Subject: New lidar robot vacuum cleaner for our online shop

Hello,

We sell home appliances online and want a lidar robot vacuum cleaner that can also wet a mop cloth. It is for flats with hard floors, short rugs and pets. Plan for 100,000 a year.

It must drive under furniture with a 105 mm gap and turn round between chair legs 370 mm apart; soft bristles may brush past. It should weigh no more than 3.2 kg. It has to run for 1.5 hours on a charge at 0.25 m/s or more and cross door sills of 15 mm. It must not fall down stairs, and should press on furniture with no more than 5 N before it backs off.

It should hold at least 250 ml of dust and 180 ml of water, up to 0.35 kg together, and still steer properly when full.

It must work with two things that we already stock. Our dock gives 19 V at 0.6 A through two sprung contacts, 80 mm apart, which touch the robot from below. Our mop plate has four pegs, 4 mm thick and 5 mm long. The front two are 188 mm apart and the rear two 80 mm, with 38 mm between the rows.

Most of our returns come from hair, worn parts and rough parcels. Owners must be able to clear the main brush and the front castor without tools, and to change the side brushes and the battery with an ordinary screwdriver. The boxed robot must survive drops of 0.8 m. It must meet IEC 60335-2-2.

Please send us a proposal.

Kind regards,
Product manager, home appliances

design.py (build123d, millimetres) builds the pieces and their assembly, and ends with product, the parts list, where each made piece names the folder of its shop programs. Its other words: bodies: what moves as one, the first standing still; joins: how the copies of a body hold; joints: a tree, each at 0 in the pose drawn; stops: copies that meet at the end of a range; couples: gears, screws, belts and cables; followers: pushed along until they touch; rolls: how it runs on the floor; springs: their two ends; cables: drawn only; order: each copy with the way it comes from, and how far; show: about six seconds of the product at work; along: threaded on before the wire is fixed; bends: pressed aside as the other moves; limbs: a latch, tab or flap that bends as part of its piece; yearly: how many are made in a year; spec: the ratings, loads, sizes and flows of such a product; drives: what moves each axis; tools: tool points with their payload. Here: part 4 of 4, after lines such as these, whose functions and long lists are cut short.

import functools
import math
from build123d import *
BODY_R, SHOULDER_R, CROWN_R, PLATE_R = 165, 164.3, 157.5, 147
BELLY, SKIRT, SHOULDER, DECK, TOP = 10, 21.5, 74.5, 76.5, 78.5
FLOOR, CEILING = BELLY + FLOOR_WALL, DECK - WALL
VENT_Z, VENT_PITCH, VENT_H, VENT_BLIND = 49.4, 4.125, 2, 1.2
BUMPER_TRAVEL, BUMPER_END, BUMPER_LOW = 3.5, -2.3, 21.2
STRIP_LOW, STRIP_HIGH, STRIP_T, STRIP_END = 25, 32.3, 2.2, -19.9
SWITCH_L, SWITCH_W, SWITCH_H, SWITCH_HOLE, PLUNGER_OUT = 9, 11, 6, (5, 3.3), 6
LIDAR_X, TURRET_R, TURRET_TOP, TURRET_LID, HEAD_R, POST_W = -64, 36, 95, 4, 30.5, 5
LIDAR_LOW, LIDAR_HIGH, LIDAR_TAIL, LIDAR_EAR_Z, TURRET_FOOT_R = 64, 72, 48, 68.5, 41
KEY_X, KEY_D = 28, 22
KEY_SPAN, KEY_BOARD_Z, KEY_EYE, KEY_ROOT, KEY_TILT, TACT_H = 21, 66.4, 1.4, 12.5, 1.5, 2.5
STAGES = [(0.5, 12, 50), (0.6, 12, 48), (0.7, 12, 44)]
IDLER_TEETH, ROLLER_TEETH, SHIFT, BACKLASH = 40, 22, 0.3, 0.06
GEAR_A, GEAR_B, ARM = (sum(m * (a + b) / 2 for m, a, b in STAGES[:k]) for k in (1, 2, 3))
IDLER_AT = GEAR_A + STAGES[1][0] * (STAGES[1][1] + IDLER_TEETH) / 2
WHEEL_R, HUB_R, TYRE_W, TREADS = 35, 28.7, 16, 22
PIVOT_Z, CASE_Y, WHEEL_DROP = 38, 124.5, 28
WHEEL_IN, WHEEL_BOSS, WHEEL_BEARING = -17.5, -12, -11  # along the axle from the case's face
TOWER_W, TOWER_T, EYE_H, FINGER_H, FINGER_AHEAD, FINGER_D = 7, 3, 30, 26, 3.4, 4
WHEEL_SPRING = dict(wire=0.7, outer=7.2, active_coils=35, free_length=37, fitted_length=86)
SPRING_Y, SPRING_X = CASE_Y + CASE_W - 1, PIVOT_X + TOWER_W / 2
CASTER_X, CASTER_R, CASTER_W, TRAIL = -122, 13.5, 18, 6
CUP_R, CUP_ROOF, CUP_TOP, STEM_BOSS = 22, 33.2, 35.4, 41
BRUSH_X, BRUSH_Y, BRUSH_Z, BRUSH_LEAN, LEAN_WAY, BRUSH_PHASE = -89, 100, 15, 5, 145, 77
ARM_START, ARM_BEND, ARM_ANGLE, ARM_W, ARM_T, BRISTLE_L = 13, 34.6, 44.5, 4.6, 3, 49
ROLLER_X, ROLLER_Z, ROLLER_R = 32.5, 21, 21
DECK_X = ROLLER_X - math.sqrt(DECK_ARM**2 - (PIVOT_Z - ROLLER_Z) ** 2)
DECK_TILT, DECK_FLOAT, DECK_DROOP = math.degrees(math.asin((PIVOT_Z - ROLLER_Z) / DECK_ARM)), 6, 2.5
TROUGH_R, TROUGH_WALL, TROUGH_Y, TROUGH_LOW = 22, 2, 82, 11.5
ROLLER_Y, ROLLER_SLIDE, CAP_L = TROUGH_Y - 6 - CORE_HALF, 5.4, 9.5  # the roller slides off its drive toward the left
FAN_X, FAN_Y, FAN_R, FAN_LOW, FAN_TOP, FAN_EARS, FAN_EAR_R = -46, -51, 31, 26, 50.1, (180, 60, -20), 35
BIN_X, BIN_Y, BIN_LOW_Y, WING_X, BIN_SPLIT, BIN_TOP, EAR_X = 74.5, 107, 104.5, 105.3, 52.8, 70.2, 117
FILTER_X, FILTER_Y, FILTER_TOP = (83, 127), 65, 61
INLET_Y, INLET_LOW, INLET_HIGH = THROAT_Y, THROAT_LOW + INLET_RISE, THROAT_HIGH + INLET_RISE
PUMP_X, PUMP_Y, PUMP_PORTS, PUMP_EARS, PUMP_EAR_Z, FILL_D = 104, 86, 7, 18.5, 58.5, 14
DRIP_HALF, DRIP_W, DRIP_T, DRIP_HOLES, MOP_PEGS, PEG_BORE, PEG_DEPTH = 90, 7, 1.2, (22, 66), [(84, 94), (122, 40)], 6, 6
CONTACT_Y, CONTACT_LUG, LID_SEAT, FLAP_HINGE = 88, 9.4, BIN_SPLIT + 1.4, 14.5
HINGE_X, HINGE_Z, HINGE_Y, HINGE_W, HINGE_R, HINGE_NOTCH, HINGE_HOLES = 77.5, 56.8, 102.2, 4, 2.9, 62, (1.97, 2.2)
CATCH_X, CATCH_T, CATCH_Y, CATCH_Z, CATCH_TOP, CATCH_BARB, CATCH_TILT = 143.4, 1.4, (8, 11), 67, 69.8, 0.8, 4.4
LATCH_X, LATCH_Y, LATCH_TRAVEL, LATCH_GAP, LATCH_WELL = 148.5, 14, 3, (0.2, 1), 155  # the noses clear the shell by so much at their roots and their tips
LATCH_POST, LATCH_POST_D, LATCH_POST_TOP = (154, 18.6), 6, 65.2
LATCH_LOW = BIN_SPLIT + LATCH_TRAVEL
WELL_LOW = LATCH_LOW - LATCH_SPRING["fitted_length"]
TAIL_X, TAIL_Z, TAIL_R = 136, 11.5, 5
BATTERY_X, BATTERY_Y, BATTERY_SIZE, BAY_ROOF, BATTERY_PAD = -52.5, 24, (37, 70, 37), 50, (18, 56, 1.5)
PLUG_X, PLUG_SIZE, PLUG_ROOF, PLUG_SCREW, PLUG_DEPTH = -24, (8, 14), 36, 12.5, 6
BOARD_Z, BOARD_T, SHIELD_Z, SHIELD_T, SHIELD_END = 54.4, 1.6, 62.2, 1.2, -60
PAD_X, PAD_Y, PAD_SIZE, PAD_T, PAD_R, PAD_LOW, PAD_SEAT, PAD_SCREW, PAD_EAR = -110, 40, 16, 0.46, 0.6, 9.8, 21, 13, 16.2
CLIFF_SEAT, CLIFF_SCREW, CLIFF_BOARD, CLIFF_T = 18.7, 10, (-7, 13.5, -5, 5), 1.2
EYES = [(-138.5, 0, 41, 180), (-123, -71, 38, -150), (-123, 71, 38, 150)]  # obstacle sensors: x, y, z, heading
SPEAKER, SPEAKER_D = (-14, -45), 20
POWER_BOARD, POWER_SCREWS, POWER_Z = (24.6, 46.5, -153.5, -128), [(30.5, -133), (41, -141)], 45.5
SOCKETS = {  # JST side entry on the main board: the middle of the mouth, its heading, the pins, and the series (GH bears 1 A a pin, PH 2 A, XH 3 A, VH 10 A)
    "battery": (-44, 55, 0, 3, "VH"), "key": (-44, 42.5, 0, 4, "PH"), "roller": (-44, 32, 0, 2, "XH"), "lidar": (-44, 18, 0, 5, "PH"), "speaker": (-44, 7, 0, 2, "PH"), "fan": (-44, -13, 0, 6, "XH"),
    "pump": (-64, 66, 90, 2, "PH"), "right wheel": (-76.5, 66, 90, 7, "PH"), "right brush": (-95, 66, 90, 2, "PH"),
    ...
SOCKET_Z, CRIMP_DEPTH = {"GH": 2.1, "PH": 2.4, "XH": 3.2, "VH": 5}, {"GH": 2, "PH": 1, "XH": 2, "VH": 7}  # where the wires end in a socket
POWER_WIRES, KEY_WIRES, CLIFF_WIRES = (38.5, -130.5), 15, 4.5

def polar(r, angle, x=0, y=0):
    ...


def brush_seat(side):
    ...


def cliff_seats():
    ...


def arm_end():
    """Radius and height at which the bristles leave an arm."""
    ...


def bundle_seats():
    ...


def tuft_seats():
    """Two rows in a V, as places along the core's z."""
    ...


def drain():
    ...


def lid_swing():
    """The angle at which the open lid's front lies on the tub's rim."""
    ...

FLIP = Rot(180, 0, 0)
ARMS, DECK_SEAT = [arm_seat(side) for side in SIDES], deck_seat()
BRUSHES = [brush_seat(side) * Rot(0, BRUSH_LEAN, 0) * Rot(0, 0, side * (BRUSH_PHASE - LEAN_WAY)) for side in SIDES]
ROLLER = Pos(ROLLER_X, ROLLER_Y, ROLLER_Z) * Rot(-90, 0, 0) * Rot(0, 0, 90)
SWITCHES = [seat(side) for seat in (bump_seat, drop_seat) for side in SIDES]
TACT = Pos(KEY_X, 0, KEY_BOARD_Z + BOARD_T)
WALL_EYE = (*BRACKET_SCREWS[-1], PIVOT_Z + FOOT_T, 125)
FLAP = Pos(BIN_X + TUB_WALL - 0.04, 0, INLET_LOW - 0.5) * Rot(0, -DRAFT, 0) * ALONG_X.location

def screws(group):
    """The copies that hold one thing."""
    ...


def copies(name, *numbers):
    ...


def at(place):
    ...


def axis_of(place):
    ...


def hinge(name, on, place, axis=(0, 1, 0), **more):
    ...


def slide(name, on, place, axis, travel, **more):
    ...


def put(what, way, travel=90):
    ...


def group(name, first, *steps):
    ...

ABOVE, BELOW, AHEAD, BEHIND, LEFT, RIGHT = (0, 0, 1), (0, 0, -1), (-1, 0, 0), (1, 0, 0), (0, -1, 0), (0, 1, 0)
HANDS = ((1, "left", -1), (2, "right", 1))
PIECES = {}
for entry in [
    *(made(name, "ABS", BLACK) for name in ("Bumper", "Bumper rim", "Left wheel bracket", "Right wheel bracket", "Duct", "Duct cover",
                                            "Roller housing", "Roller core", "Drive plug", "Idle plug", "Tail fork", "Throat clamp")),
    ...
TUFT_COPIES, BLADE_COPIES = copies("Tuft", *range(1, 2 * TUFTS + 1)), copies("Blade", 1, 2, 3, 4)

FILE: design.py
BODIES = {
    "frame": [],
    "bumper": ["Bumper-1", "Window-1", "Bumper strip-1", "Bumper rim-1", *screws("rim")],
    "caster": ["Caster fork-1", "Caster stem-1", "Caster ring-1", "Caster axle-1"],
    "caster wheel": ["Caster wheel-1"],
    "deck": ["Roller housing-1", "Roller guard-1", "Scraper-1", "Deck case-1", "Deck cover-1", "Roller motor-1", "Bearing outer ring-3", "End bearing outer ring-1", "Bearing cap-1",
             "Pivot pin-3", "Long pivot pin-1", *copies("Short gear pin", 1, 2), *screws("deck case"), *screws("deck cover"), *screws("deck motor")],
    "roller": ["Roller core-1", "Drive plug-1", "Idle plug-1", "Roller pin-1", "Roller gear-1", "Bearing inner ring-3", "End bearing inner ring-1", *BLADE_COPIES, *TUFT_COPIES],
    "idler": ["Idler-1"],
    "deck gear": ["First gear-3"],
    "roller rotor": ["Roller rotor-1", "Roller pinion-1"],
    "fan": ["Impeller-1"],
    "lidar": ["Lidar head-1"],
    "key switch": ["Tact button-1"],
    "bin": ["Bin tub-1", "Tank cover-1", "Drip strip-1", "Filter frame-1", "Filter-1", "Inlet flap-1", "Fill plug-1", "Pump-1", "Contact pads-1", "Latch spring-1", "Tail fork-1", "Gear pin-5",
            "Lid gasket-1", *copies("Peg sleeve", 1, 2, 3, 4), *copies("Pump seal", 1, 2), *copies("Hinge pin", 1, 2), *copies("Latch screw", 1, 2), *screws("pump")],
    "lid": ["Bin lid-1"],
    "latch": ["Latch-1"],
    "tail roller": ["Tail roller-1"],
}
# Pinions are bonded with retaining compound. Pins and bushes that are pressed into plastic are also shut in at both ends, or knurled.
# The top plate and the foams are held by adhesive tape, the tufts by anchor staples, and the welds are ultrasonic, on ridges that melt away
JOINS = [
    ["Top plate-1", "Top shell-1", "glue"], ["Port cover-1", "Top shell-1", "press"], ["Window-1", "Bumper-1", "glue"], ["Bumper strip-1", "Bumper-1", "glue"],
    ["Speaker-1", "Chassis-1", "glue"], ["Duct cover-1", "Duct-1", "weld"], ["Duct gasket-1", "Duct-1", "glue"], ["Fan gasket-1", "Fan-1", "glue"], ["Silencer-1", "Duct-1", "glue"],
    ["Battery pad-1", "Chassis-1", "glue"], ["Battery plug-1", "Battery socket-1", "press"], ["Lid gasket-1", "Tank cover-1", "glue"], ["Filter-1", "Filter frame-1", "glue"],
    ["Caster stem-1", "Caster fork-1", "press"], ["Caster axle-1", "Caster fork-1", "press"], ["Caster ring-1", "Caster stem-1", "snap"],
    ["Roller guard-1", "Roller housing-1", "snap"], ["Scraper-1", "Roller guard-1", "glue"], ["Long pivot pin-1", "Roller housing-1", "press"],
    ["Pivot pin-3", "Deck cover-1", "press"], ["Bearing outer ring-3", "Deck case-1", "press"], ["Bearing inner ring-3", "Roller gear-1", "press"], ["Roller pinion-1", "Roller rotor-1", "glue"],
    *([name, "Deck case-1", "press"] for name in copies("Short gear pin", 1, 2)),
    ["Drive plug-1", "Roller core-1", "glue"], ["Idle plug-1", "Roller core-1", "glue"], ["Roller pin-1", "Idle plug-1", "press"], ["End bearing inner ring-1", "Roller pin-1", "press"],
    ["End bearing outer ring-1", "Bearing cap-1", "press"], *([name, "Roller core-1", "snap"] for name in BLADE_COPIES), *([name, "Roller core-1", "press"] for name in TUFT_COPIES),
    ["Tank cover-1", "Bin tub-1", "weld"], ["Drip strip-1", "Bin tub-1", "weld"], *([name, "Bin tub-1", "glue"] for name in copies("Peg sleeve", 1, 2, 3, 4)), ["Inlet flap-1", "Bin tub-1", "glue"], ["Fill plug-1", "Tank cover-1", "press"], ["Contact pads-1", "Tank cover-1", "glue"],
    ["Tact switch-1", "Key board-1", "solder"], ["Tail fork-1", "Bin tub-1", "glue"], ["Gear pin-5", "Tail fork-1", "press"], *([name, "Tank cover-1", "press"] for name in copies("Hinge pin", 1, 2)),
]
JOINTS = [
    slide("bumper", "frame", Pos(-BODY_R, 0, SKIRT), BEHIND, [0, BUMPER_TRAVEL]),  # a blow on the flank also shifts it by BUMPER_SWAY, onto the switch of that side
    hinge("caster", "frame", Pos(CASTER_X, 0, CUP_TOP), ABOVE),
    hinge("caster wheel", "caster", Pos(CASTER_X - TRAIL, 0, CASTER_R)),
    hinge("deck", "frame", Pos(DECK_X, 0, PIVOT_Z), range=[-DECK_FLOAT, DECK_DROOP], lifted=True, holds_by="load"),  # its weight lays it on the floor, in the middle of its float
    hinge("roller", "deck", ROLLER),
    hinge("idler", "deck", DECK_SEAT * Pos(IDLER_AT, 0, 7)),
    hinge("deck gear", "deck", DECK_SEAT * Pos(GEAR_A, 0, 5)),
    hinge("roller rotor", "deck", DECK_SEAT),
    hinge("fan", "frame", Pos(FAN_X, FAN_Y, FAN_LOW), ABOVE),
    hinge("lidar", "frame", Pos(LIDAR_X, 0, LIDAR_HIGH), ABOVE),
    slide("key switch", "frame", TACT, BELOW, [0, 0.3]),
    slide("bin", "frame", Pos(EAR_X, 0, SKIRT), BEHIND, [0, 150], comes_out=True, after={"latch": -LATCH_TRAVEL}),
    slide("latch", "bin", Pos(LATCH_POST[0], 0, LATCH_POST_TOP - 4), ABOVE, [-LATCH_TRAVEL, 0]),
    hinge("lid", "bin", Pos(HINGE_X, 0, HINGE_Z), LEFT, range=[0, lid_swing()], after={"latch": -LATCH_TRAVEL, "bin": 130, "lid catch": CATCH_TILT}, holds_by=["Tank cover-1", "Bin lid-1"]),
    hinge("tail roller", "bin", Pos(TAIL_X, 0, TAIL_Z)),
]
STOPS = [
    {"joint": "bumper", "at": 0, "between": ["Bumper rim-1", "Chassis-1"]}, {"joint": "bumper", "at": BUMPER_TRAVEL, "between": ["Bumper rim-1", "Chassis-1"]},
    {"joint": "deck", "at": DECK_DROOP, "between": ["Roller housing-1", "Chassis-1"]}, {"joint": "deck", "at": -DECK_FLOAT, "between": ["Roller housing-1", "Duct-1"]},
    {"joint": "bin", "at": 0, "between": ["Tank cover-1", "Top shell-1"]}, {"joint": "lid", "at": lid_swing(), "between": ["Bin lid-1", "Bin tub-1"]},
    {"joint": "latch", "at": 0, "between": ["Latch-1", "Latch screw-1"]}, {"joint": "latch", "at": -LATCH_TRAVEL, "between": ["Latch-1", "Tank cover-1"]},
]
RATIOS = [-big / small for _, small, big in STAGES]
COUPLES = [
    {"follows": "idler", "drive": "roller", "ratio": -ROLLER_TEETH / IDLER_TEETH, "between": ["Idler-1", "Roller gear-1"]},
    {"follows": "deck gear", "drive": "idler", "ratio": -IDLER_TEETH / STAGES[1][1], "between": ["First gear-3", "Idler-1"]},
    {"follows": "roller rotor", "drive": "deck gear", "ratio": RATIOS[0], "between": ["Roller pinion-1", "First gear-3"]},
]
DRIVES = [
    {"joint": "roller", "by": ["Roller motor-1", "Roller rotor-1"], "rated": 0.07, "peak": 0.2, "speed": 6600, "brake": False},
    {"joint": "fan", "by": ["Fan-1", "Impeller-1"], "rated": 0.013, "peak": 0.025, "speed": 90000, "brake": False},
    {"joint": "lidar", "by": ["Lidar-1", "Lidar head-1"], "rated": 0.004, "peak": 0.012, "speed": 1800, "brake": False},
]
SPRINGS = [{"copy": "Latch spring-1", "from": ["bin", [LATCH_WELL, 0, WELL_LOW]], "to": ["latch", [LATCH_WELL, 0, LATCH_LOW]]}]
FOLLOWERS, MODULES = [{"joint": "key switch", "between": ["Tact button-1", "start key"], "toward": -1}], []
for k, hand, side in HANDS:
    arm, cover, out, inward = ARMS[k - 1], f"{hand.title()} wheel cover-1", (0, side, 0), (0, -side, 0)
    pins, bracket, bundles = copies("Gear pin", 2 * k - 1, 2 * k), f"{hand.title()} wheel bracket-1", copies("Bristle bundle", *range(3 * k - 2, 3 * k + 1))
    BODIES |= {
        f"{hand} arm": [f"Wheel case-{k}", cover, f"Wheel motor-{k}", f"Bush-{k}", f"Bearing outer ring-{k}", f"Pivot pin-{k}", *pins, *screws(f"{hand} cover"), *screws(f"{hand} motor")],
        f"{hand} wheel": [f"Wheel shaft-{k}", f"Wheel gear-{k}", f"Wheel hub-{k}", f"Tyre-{k}", f"Bearing inner ring-{k}", *screws(f"{hand} wheel")],
        f"{hand} second gear": [f"Second gear-{k}"],
        f"{hand} first gear": [f"First gear-{k}"],
        f"{hand} rotor": [f"Wheel rotor-{k}", f"Pinion-{k}"],
        f"{hand} brush": [f"Brush shaft-{k}", f"Side brush-{k}", *bundles, *screws(f"{hand} brush")],
        f"{hand} bump switch": [f"Plunger-{k}"],
        f"{hand} drop switch": [f"Plunger-{k + 2}"],
    }
    JOINS += [[f"Pinion-{k}", f"Wheel rotor-{k}", "glue"], [f"Bush-{k}", cover, "press"], [f"Pivot pin-{k}", cover, "press"], [f"Bearing outer ring-{k}", f"Wheel case-{k}", "press"],
              [f"Tyre-{k}", f"Wheel hub-{k}", "overmould"], *([name, f"Wheel case-{k}", "press"] for name in pins), *([f"Side brush-{k}", name, "overmould"] for name in bundles)]
    JOINTS += [
        hinge(f"{hand} arm", "frame", arm, range=[0, WHEEL_DROP], lifted=True),
        hinge(f"{hand} wheel", f"{hand} arm", arm * Pos(ARM, 0, WHEEL_IN + TYRE_W / 2)),
        hinge(f"{hand} second gear", f"{hand} arm", arm * Pos(GEAR_B, 0, 9)),
        hinge(f"{hand} first gear", f"{hand} arm", arm * Pos(GEAR_A, 0, 5)),
        hinge(f"{hand} rotor", f"{hand} arm", arm),
        hinge(f"{hand} brush", "frame", BRUSHES[k - 1] * Pos(0, 0, 8), axis_of(BRUSHES[k - 1])),
        slide(f"{hand} bump switch", "frame", SWITCHES[k - 1] * Pos(0, 0, SWITCH_H / 2), axis_of(SWITCHES[k - 1] * Rot(0, 90, 0)), [0, 4]),
        slide(f"{hand} drop switch", "frame", SWITCHES[k + 1] * Pos(0, 0, SWITCH_H / 2), BEHIND, [0, 4]),
    ]
    STOPS += [{"joint": f"{hand} arm", "at": end, "between": [piece, bracket]} for end, piece in ((0, f"Wheel case-{k}"), (WHEEL_DROP, cover))]
    COUPLES += [
        {"follows": f"{hand} second gear", "drive": f"{hand} wheel", "ratio": RATIOS[2], "between": [f"Second gear-{k}", f"Wheel gear-{k}"]},
        {"follows": f"{hand} first gear", "drive": f"{hand} second gear", "ratio": RATIOS[1], "between": [f"First gear-{k}", f"Second gear-{k}"]},
        {"follows": f"{hand} rotor", "drive": f"{hand} first gear", "ratio": RATIOS[0], "between": [f"Pinion-{k}", f"First gear-{k}"]},
    ]
    FOLLOWERS += [{"joint": f"{hand} bump switch", "between": [f"Plunger-{k}", "Bumper-1"], "toward": -1}, {"joint": f"{hand} drop switch", "between": [f"Plunger-{k + 2}", cover], "toward": -1}]
    DRIVES += [
        {"joint": f"{hand} wheel", "by": [f"Wheel motor-{k}", f"Wheel rotor-{k}"], "rated": 0.12, "peak": 0.4, "speed": 510, "brake": False},
        {"joint": f"{hand} brush", "by": [f"Brush gearmotor-{k}", f"Brush shaft-{k}"], "rated": 0.04, "peak": 0.1, "speed": 900, "brake": False},
    ]
    SPRINGS += [{"copy": f"Wheel spring-{k}", "from": [f"{hand} arm", [SPRING_X, side * SPRING_Y, PIVOT_Z + EYE_H]], "to": ["frame", [SPRING_X + WHEEL_SPRING["fitted_length"], side * SPRING_Y, PIVOT_Z + EYE_H]]}]
    MODULES += [
        group(f"{hand} brush", f"Side brush-{k}", *(put(name, axis_of(BRUSHES[k - 1] * seat * Rot(0, 90 + ARM_ANGLE, 0)), 15) for name, seat in zip(bundles, bundle_seats()))),
        group(f"{hand} cover", cover, put(f"Bush-{k}", inward, 20), put(f"Pivot pin-{k}", out, 20)),
        group(f"{hand} wheel", f"Wheel hub-{k}", put(f"Tyre-{k}", inward, 30)),
        group(f"{hand} module", f"Wheel case-{k}", put([f"Bearing inner ring-{k}", f"Bearing outer ring-{k}"], out, 30), put([f"Wheel motor-{k}", f"Wheel rotor-{k}"], inward, 50),
              put(screws(f"{hand} motor"), out, 30), put(f"Pinion-{k}", out, 30),
              put(pins, out, 30), put(f"Wheel shaft-{k}", out, 40), put(f"First gear-{k}", out, 30), put(f"Second gear-{k}", out, 30), put(f"Wheel gear-{k}", out, 30), put(f"@{hand} cover", out, 30),
              put(screws(f"{hand} cover"), out, 30), put(f"@{hand} wheel", inward, 50), put(screws(f"{hand} wheel"), inward, 30)),
    ]

ORDER = [
    {"put": ["Chassis-1"]},
    put(copies("Charging pad", 1, 2), ABOVE), put(screws("pads"), ABOVE),
    put(copies("Cliff lens", 1, 2, 3, 4), ABOVE), *(put(copy, ABOVE) for k, screw in enumerate(screws("cliff boards"), 1) for copy in (f"Cliff board-{k}", screw)),
    put("Speaker-1", ABOVE), put("Leaf spring-1", ABOVE), put(screws("leaf"), ABOVE),
    *(put([f"Switch-{k}", f"Plunger-{k}"], ABOVE) for k in (1, 2)), put(screws("bump switches"), ABOVE),
    group("caster", "Caster fork-1", put("Caster stem-1", BELOW, 50), put("Caster wheel-1", BELOW, 40), put("Caster axle-1", RIGHT, 40), put("Caster ring-1", ABOVE, 10)),
    put("@caster", BELOW, 60), put("Counterweight-1", ABOVE), put(screws("counterweight"), ABOVE), put("Power board-1", ABOVE), put(screws("power board"), ABOVE),
    *(put([f"Brush gearmotor-{k}", f"Brush shaft-{k}"], ABOVE) for k in (1, 2)), put(screws("gearmotors"), ABOVE),
    group("roller motor", ["Roller motor-1", "Roller rotor-1"], put("Roller pinion-1", RIGHT, 15)),
    group("deck gearbox", "Deck case-1", put(["Bearing inner ring-3", "Bearing outer ring-3"], LEFT, 20), put("@roller motor", LEFT, 30), put(screws("deck motor"), RIGHT, 30), put(copies("Short gear pin", 1, 2), RIGHT, 30),
          put("First gear-3", RIGHT, 30), put("Idler-1", RIGHT, 30), put("Roller gear-1", RIGHT, 30), put("Deck cover-1", RIGHT, 30), put(screws("deck cover"), RIGHT, 30), put("Pivot pin-3", RIGHT, 30)),
    group("deck", "Roller housing-1", put("Long pivot pin-1", LEFT, 40), put("Throat seal-1", BEHIND, 20), put("@deck gearbox", RIGHT, 60), put(screws("deck case"), RIGHT, 40)),
    put("@deck", ABOVE), put("Throat clamp-1", ABOVE),
    *MODULES, put("@left module", ABOVE), put("@right module", ABOVE),
    put(["Left wheel bracket-1", "Right wheel bracket-1"], ABOVE), put("Infrared sensor-4", ABOVE), put(screws("brackets"), ABOVE),
    *(put([f"Switch-{k}", f"Plunger-{k}"], ABOVE) for k in (3, 4)), put(screws("drop switches"), ABOVE), put(copies("Wheel spring", 1, 2), ABOVE),
    put(copies("Fan mount", 1, 2, 3), ABOVE),
    group("fan", ["Fan-1", "Impeller-1"], put("Fan gasket-1", ABOVE, 10)), put("@fan", ABOVE), put(screws("fan"), ABOVE),
    group("duct", "Duct-1", put("Silencer-1", ABOVE, 50), put("Duct cover-1", ABOVE, 20), put("Duct gasket-1", BEHIND, 10)), put("@duct", ABOVE), put(screws("duct"), ABOVE),
    put(copies("Infrared sensor", 1, 2, 3), ABOVE), put(screws("eyes"), ABOVE), put(["Contact pins-1", "Battery socket-1"], ABOVE), put(screws("contacts") + screws("battery socket"), ABOVE),
    put("Main board-1", ABOVE), put("Board shield-1", ABOVE), put(screws("main board"), ABOVE),
    group("tail", "Tail fork-1", put("Tail roller-1", BELOW, 20), put("Gear pin-5", RIGHT, 20)),
    group("bin", "Bin tub-1", put("@tail", BELOW, 20), put("Drip strip-1", BELOW, 10), put(copies("Peg sleeve", 1, 2, 3, 4), BELOW, 20), {"put": ["Inlet flap-1"], "path": [[5, 0, 0], [0, 0, 40]]}, put("Tank cover-1", ABOVE, 50), put(copies("Pump seal", 1, 2), ABOVE, 20),
          put("Lid gasket-1", ABOVE, 30), put("Pump-1", ABOVE, 20), put(screws("pump"), ABOVE, 30),
          put(["Contact pads-1", "Fill plug-1", "Filter frame-1", "Latch spring-1"], ABOVE, 30), put("Filter-1", ABOVE, 30), put("Latch-1", ABOVE, 30), put(copies("Latch screw", 1, 2), ABOVE, 30),
          {"put": ["Bin lid-1"], "path": [[1.1, 0, 0], [0, 0, 40]]}, put("Hinge pin-1", LEFT, 15), put("Hinge pin-2", RIGHT, 15)),
    put("@bin", BEHIND, 100),
    group("turret", ["Lidar-1", "Lidar head-1"], put("Turret cap-1", ABOVE, 30), put(screws("turret"), ABOVE, 40)),
    group("key board", "Key board-1", put(["Tact switch-1", "Tact button-1"], ABOVE, 10)),
    group("top", "Top shell-1", put("@turret", BELOW), put(screws("lidar"), BELOW), put("Start key-1", BELOW), put("@key board", BELOW), put(screws("key board"), BELOW)),
    put("@top", ABOVE), put(screws("shell"), BELOW), put("Top plate-1", ABOVE, 30), put("Port cover-1", LEFT, 20),
    group("bumper", "Bumper-1", put("Window-1", AHEAD, 170), put("Bumper strip-1", AHEAD, 170)), put("@bumper", AHEAD, 180), put("Bumper rim-1", BELOW, 30), put(screws("rim"), BELOW, 30),
    put("Battery pad-1", BELOW, 60), put("Battery-1", BELOW, 60), put("Battery plug-1", BELOW, 40), put("Battery cover-1", BELOW, 30), put(screws("battery"), BELOW, 30),
    group("roller", "Roller core-1", *(put(name, axis_of(ROLLER * seat), 20) for name, seat in zip(TUFT_COPIES, tuft_seats())), put(BLADE_COPIES[:2], AHEAD, 30), put(BLADE_COPIES[2:], BEHIND, 30),
          put("Drive plug-1", RIGHT, 20), put("Idle plug-1", LEFT, 20), put("Roller pin-1", LEFT, 20), put(["End bearing inner ring-1", "End bearing outer ring-1"], LEFT, 20), put("Bearing cap-1", LEFT, 20)),
    {"put": ["@roller"], "path": [[0, -ROLLER_SLIDE, 0], [0, 0, -50]]},
    group("guard", "Roller guard-1", put("Scraper-1", BELOW, 10)), put("@guard", BELOW, 40),
    *(step for (k, hand, _), brush in zip(HANDS, BRUSHES) for step in (put(f"@{hand} brush", axis_of(brush * FLIP), 30), put(screws(f"{hand} brush"), axis_of(brush * FLIP), 30))),
]

BRISTLES = [
    {"d": 1.5, "finish": "#141414 plastic", "through": [[f"{hand} brush", at(root * Pos(0, 0, length)), axis_of(root)] for length in (0, BRISTLE_L)]}
    for (k, hand, _), brush in zip(HANDS, BRUSHES)
    for root in [brush * Rot(0, 0, 120 * n) * Pos(arm_end()[0], aside, arm_end()[1]) * Rot(0, 90 + ARM_ANGLE, 0) for n in range(3) for aside in (-0.9, 0, 0.9)]
]


def lead(d, colours, *corners, on="frame", to=None):
    """Wires that lie side by side along a way with round corners. If it goes to another body, its last bend hangs free."""
    spots, cables = [Vector(c) for c in corners], []
    ways = [(b - a).normalized() for a, b in zip(spots, spots[1:])]
    across, radius = ways[0].cross(Vector(ABOVE)).normalized(), (3 + len(colours) / 2) * d
    stations = [(spots[0], ways[0], across)]
    for spot, way, onward in zip(spots[1:], ways, ways[1:]):
        turn = way.get_angle(onward)
        reach, turned_across = radius * math.tan(math.radians(turn / 2)), across.rotate(Axis((0, 0, 0), way.cross(onward)), turn)
        stations += [(spot - way * reach, way, across), (spot + onward * reach, onward, turned_across)]
        across = turned_across
    stations = stations[: -1 if to else None] + [(spots[-1], ways[-1], across)]
    for k, colour in enumerate(colours):
        off = (k - (len(colours) - 1) / 2) * d * 1.05
        through = [[on, [round(v, 2) for v in spot + side * off], [round(v, 3) for v in way]] for spot, way, side in stations]
        through[-1][0] = to or on
        cables.append({"d": d, "finish": f"{colour} plastic", "through": through})
    return cables


def plug(name, out, aside=0):
    """The first two corners of a lead: the wires' end inside a socket, and a point before its mouth."""
    x, y, heading, _, series = SOCKETS[name]
    return [(*polar(r, heading, *polar(aside, heading + 90, x, y)), BOARD_Z + BOARD_T + SOCKET_Z[series]) for r in (-CRIMP_DEPTH[series], out)]


def down_to(place, height):
    x, y, z = place.position
    return (x, y, height), (x, y, z)

# Supply rails, all on the main board:
#   PACK 14.4 V, 8 A: the battery, through a fuse of 8 A. The charging pads (19 V, 0.6 A) feed it through a step-down charger that works by itself, with the side switch on or off:
#     it wakes a flat pack, holds 0.6 A and then 16.8 V, ends the charge, and watches the pack's thermistor.
#   VBAT 14.4 V, 8 A: PACK through the main transistor, which the side switch turns on.
#   VMOT 14.4 V, 7.8 A with every motor at its peak: VBAT through the motor transistor, which the start key, the controller or a reset by the watchdog opens.
#     The controller opens it when a wheel has hung for 0.3 s, so that rising on the arms at a sill stops nothing.
#   +5V, 1.5 A: step-down converter from VBAT or the dock.   +3V3, 0.6 A: linear regulator from +5V.   SENSE 3.3 V and SCAN 5 V: switched off while the robot sleeps.
# Loads, drivers and leads (the names are those of SOCKETS):
#   wheel motors: a DRV8871 bridge each on VMOT, limited to 0.5 A, which is 0.4 N m at the wheel; Hall encoders on SENSE to timer inputs; "left wheel", "right wheel"
#   roller motor: a DRV8870 bridge on VMOT, which limits it to 2 A; "roller".   side brush motors, 0.4 A each: a low-side transistor, with diode and shunt, on VMOT; "left brush", "right brush"
#     A motor's red lead is its plus. The left side brush's leads are crossed in their plug, so that the two brushes turn against each other.
#   fan, 2.1 A and 4 A peak, over two pins each way: its own driver on VMOT, speed set by PWM and read back; "fan".   pump, 0.1 A: transistor on +5V; "pump" and the container's contacts
#   lidar, 0.3 A: SCAN, a serial line to the mapping module, and a transistor for its motor; "lidar".   speaker: amplifier on SCAN; "speaker"
#   cliff sensors: their emitters take pulses of 50 mA, and each receiver is read lit and unlit, which takes daylight out; "left front", "right front", "left side", "right side"
#   obstacle sensors, wall sensor, bump and drop switches: SENSE, analogue and digital inputs; the same plugs and "nose".   start key and lamp: "key".   side switch: "power"
PLUG_Z, CORES = BOARD_Z + BOARD_T + SOCKET_Z["PH"], ("red", "black", "white", "yellow", "blue", "green")
PAIR, THREE, PACK_WIRES = CORES[:2], CORES[:3], ("red", "yellow", "black")
CONTACT_TOP = BIN_SPLIT + 6
HARNESS = [  # the leads of key and lidar lie in loops, so that the top can be propped up while they are plugged in
    *lead(2, PACK_WIRES[::-1], *plug("battery", PLUG_X - SOCKETS["battery"][0]), *down_to(Pos(PLUG_X, BATTERY_Y, PLUG_ROOF + 3.6), plug("battery", 0)[0][2])),  # AWG 18
    *lead(2, PACK_WIRES, (BATTERY_X + 16.5, BATTERY_Y, 14.8), *down_to(Pos(PLUG_X, BATTERY_Y, PLUG_ROOF - PLUG_DEPTH - 6), 14.8)),
    *lead(0.8, CORES[:4], *plug("key", 94), (KEY_X + 22, KEY_WIRES, PLUG_Z), *down_to(Pos(KEY_X, KEY_WIRES, KEY_BOARD_Z), PLUG_Z)),
    *lead(1.4, PAIR[:1], *plug("roller", 6, 1.25), (-30, 38.5, 55.5), *down_to(DECK_SEAT * Pos(0, -10.3, -41), 55.5), to="deck"),
    *lead(1.4, PAIR[1:], *plug("roller", 6, -1.25), (-31, 35, 53), *down_to(DECK_SEAT * Pos(0, 9.7, -41), 50), to="deck"),
    *lead(0.8, CORES[:5], *plug("lidar", 58), (14, -19, PLUG_Z), (-14, -19, PLUG_Z), *down_to(Pos(LIDAR_X + 43, -15, LIDAR_LOW), PLUG_Z)),
    *lead(1, PAIR, *plug("speaker", 15.5), (-28.5, 7, 30), (-12, -8, 30), *down_to(Pos(SPEAKER[0] + 2, SPEAKER[1] + 7.5, FLOOR + 3), 30)),
    *lead(1.2, ("red", *PAIR, *CORES[1:4]), *plug("fan", 8), (-22, -17, 47), (-22, -17, 21.5), (-22, FAN_Y + 4, 21.5), (FAN_X + 16.5, FAN_Y + 4, 21.5)),
    *lead(1, PAIR, *plug("pump", 8), (20, 74, PLUG_Z), (50, CONTACT_Y, 65), *down_to(Pos(BIN_X - 2.4, CONTACT_Y, CONTACT_TOP), 65)),
    *lead(1, PAIR, (BIN_X + 5.4, CONTACT_Y + 3.4, CONTACT_TOP - 1.5), (PUMP_X - 20, CONTACT_Y + 3.4, CONTACT_TOP - 1.5), (PUMP_X - 15, CONTACT_Y + 9, CONTACT_TOP), (PUMP_X - 5, CONTACT_Y + 9, CONTACT_TOP),
          (PUMP_X - 5, PUMP_Y + 6, CONTACT_TOP), on="bin"),
    *lead(1, PAIR, *plug("power", 6.5), (-84, -92, 68), (-62, -114, 68.8), (-36, -123.5, 68.8), (-22, -130.5, 68.8), (-11, -133.2, 59), (16, -133.2, 59), *down_to(Pos(*POWER_WIRES, POWER_Z + BOARD_T), 59)),
    *lead(0.7, CORES[:4], *plug("nose", 4), (-138, 0, 53), (EYES[0][0] - 3.5, 0, 53)),
    *lead(1.2, PAIR[:1], *plug("pads", 6, -1), (-132, 15, 44), *down_to(Pos(PAD_X - PAD_SCREW - 1, PAD_Y - 5.5, PAD_SEAT + PAD_T), 34)),
    *lead(1.2, PAIR[1:], *plug("pads", 5, 1), (-131, 13, 44), (-131, -18, 44), *down_to(Pos(PAD_X - PAD_SCREW - 1, 5.5 - PAD_Y, PAD_SEAT + PAD_T), 34)),
    *lead(0.7, THREE, *plug("right side", 10.5, 3), (-115, 84, 65), (-90, 114, 65), tuple((Pos(*WALL_EYE[:3]) * Rot(0, 0, WALL_EYE[3]) * Pos(3.5, 2, 12.5)).position)),
]
for k, hand, side in HANDS:
    there = lambda *corners: [(x, side * y, z) for x, y, z in corners]
    eye, (front_cliff, side_cliff) = EYES[k], [seat * Pos(CLIFF_WIRES, 0, CLIFF_SEAT + 1 + CLIFF_T) for seat in cliff_seats()[k - 1 :: 2]]
    HARNESS += [
        *lead(0.8, CORES, *plug(f"{hand} wheel", 6), *down_to(ARMS[k - 1] * Pos(-9, -side * 5.5, -35.2), PLUG_Z), to=f"{hand} arm"),
        *lead(1, PAIR[::side], *plug(f"{hand} brush", 8), *there((-95, 84, 67)), *down_to(brush_seat(side) * Rot(0, BRUSH_LEAN, 0) * Pos(-4, side * 6, 43), 67)),
        *lead(0.7, THREE, *plug(f"{hand} front", 6, -side * 3), *there((-125, 64, 62)), *down_to(Pos(*eye[:3]) * Rot(0, 0, eye[3]) * Pos(6.5, 0, 17), 62)),
        *lead(0.7, PAIR, *plug(f"{hand} front", 7), *there((-123, 56, 47), (-115.5, 66, 45)), *down_to(SWITCHES[k - 1] * Pos(7.5, side * 1.5, SWITCH_H), 44)),
        *lead(0.7, THREE, *plug(f"{hand} front", 7, side * 3), *there((-128, 44, 42)), *down_to(front_cliff, 31)),
        *lead(0.7, THREE, *plug(f"{hand} side", 6, -side * 3), *there((-109, 82, 61.5), (-88, 109, 61.5), (-74, 110, 61.5), (-74, 110, 24.8)), tuple((side_cliff * Pos(0, 0, 0.6)).position)),
        *lead(0.7, PAIR, *plug(f"{hand} side", 8), *there((-112, 83, 63.5), (-88, 112, 63.5), (-62, 118, 71)), *down_to(SWITCHES[k + 1] * Pos(1.5, 0, SWITCH_H), 71)),
    ]


def cleaning(part, roll):
    return {"roll": roll, "left brush": -360 * part, "right brush": 360 * part, "roller": -720 * part, "lidar": 540 * part, "fan": 1080 * part}


product = {
    "name": "Lidar robot vacuum and mop",
    "yearly": 100000,
    "pieces": PIECES,
    "bodies": BODIES,
    "joins": JOINS,
    "joints": JOINTS,
    "stops": STOPS,
    "couples": COUPLES,
    "followers": FOLLOWERS,
    "springs": SPRINGS,
    "bends": [["Leaf spring-1", "Bumper-1"], ["Duct gasket-1", "Bin tub-1"], ["Duct gasket-1", "Bin lid-1"], ["Lid gasket-1", "Bin lid-1"],
              ["Throat seal-1", "Roller housing-1"], ["Throat seal-1", "Bin tub-1"]],
    "limbs": [{"name": "start key", "of": "Start key-1", "box": [[KEY_ROOT, -KEY_D / 2, KEY_BOARD_Z], [KEY_X + KEY_D / 2, KEY_D / 2, TOP]], "at": [KEY_ROOT, 0, KEY_BOARD_Z + BOARD_T + KEY_EYE / 2],
               "axis": list(RIGHT), "range": [0, KEY_TILT]},
              {"name": "lid catch", "of": "Tank cover-1", "box": [[CATCH_X - 2.5, -CATCH_Y[1] - 1, BIN_SPLIT + 0.6], [CATCH_X + 1.5, CATCH_Y[1] + 1, BIN_TOP]], "at": [CATCH_X - CATCH_T / 2, 0, BIN_SPLIT + 0.6],
               "axis": list(LEFT), "range": [0, CATCH_TILT]},
              {"name": "inlet flap", "of": "Inlet flap-1", "box": [[-INLET_Y - 2, -1, -1], [INLET_Y + 2, FLAP_HINGE, 2]], "at": at(FLAP * Pos(0, FLAP_HINGE, 0.25)), "axis": list(LEFT), "range": [0, 60]}],  # suction opens it
    "drives": DRIVES,
    "tools": [{"on": "Bin tub-1", "at": [110, 0, 30], "payload_kg": 0.35}],
    "rolls": {"along": list(AHEAD), "wheels": [["left wheel", "Tyre-1"], ["right wheel", "Tyre-2"], ["caster wheel", "Caster wheel-1"]]},
    "cables": HARNESS + BRISTLES,
    "order": ORDER,
    "show": [
        {"move": {"start key": KEY_TILT}, "seconds": 0.15},
        {"move": {"start key": 0, "inlet flap": 60}, "seconds": 0.15},
        {"move": cleaning(2, 200), "seconds": 2, "steady": True},
        {"move": {"deck": -DECK_FLOAT / 2, **cleaning(2.5, 250)}, "seconds": 0.5, "steady": True},
        {"move": {"deck": 0, **cleaning(3, 300)}, "seconds": 0.5, "steady": True},
        {"move": {"bumper": BUMPER_TRAVEL, **cleaning(3.3, 304)}, "seconds": 0.3, "steady": True},
        {"move": {"bumper": 0, **cleaning(4, 230)}, "seconds": 0.7, "steady": True},
        {"move": {"latch": -LATCH_TRAVEL, "inlet flap": 0}, "seconds": 0.2},
        {"move": {"bin": 130}, "seconds": 0.6},
        {"move": {"lid catch": CATCH_TILT}, "seconds": 0.1},
        {"move": {"lid": 80}, "seconds": 0.5},
        {"move": {"lid": 0}, "seconds": 0.4},
        {"move": {"lid catch": 0}, "seconds": 0.1},
        {"move": {"bin": 0}, "seconds": 0.5},
        {"move": {"latch": 0}, "seconds": 0.1},
    ],
    "spec": {"grams": 2800, "size": [2 * BODY_R + STRIP_T, 2 * BODY_R + 2, TURRET_TOP], "volts": 14.4, "watts": 25, "run_hours": 1.9, "flows": [
        {"of": "air", "in": [ROLLER_X - 12, 0, TROUGH_LOW + 1], "out": [sum(FILTER_X) / 2, 0, INLET_HIGH], "open": {"inlet flap": 60}, "shut": {"inlet flap": 0}, "bore": 5},  # from the floor to the dust room
        {"of": "air", "in": [sum(FILTER_X) / 2, FAN_Y, FILTER_TOP + 3], "out": [FAN_X + 9, FAN_Y, FAN_TOP - 2], "bore": 6},  # from the filter to the fan
        {"of": "air", "in": [FAN_X + 16, FAN_Y - 31, FAN_LOW + 12], "out": [60, -152, VENT_Z], "bore": 1.5},  # from the fan to the vents
        {"of": "water", "in": [*drain(), BIN_SPLIT - 3], "out": [drain()[0], -DRIP_HOLES[-1], BELLY + DRIP_T / 2], "bore": 0.8},  # from the pump to the farthest outlet
    ]},
}
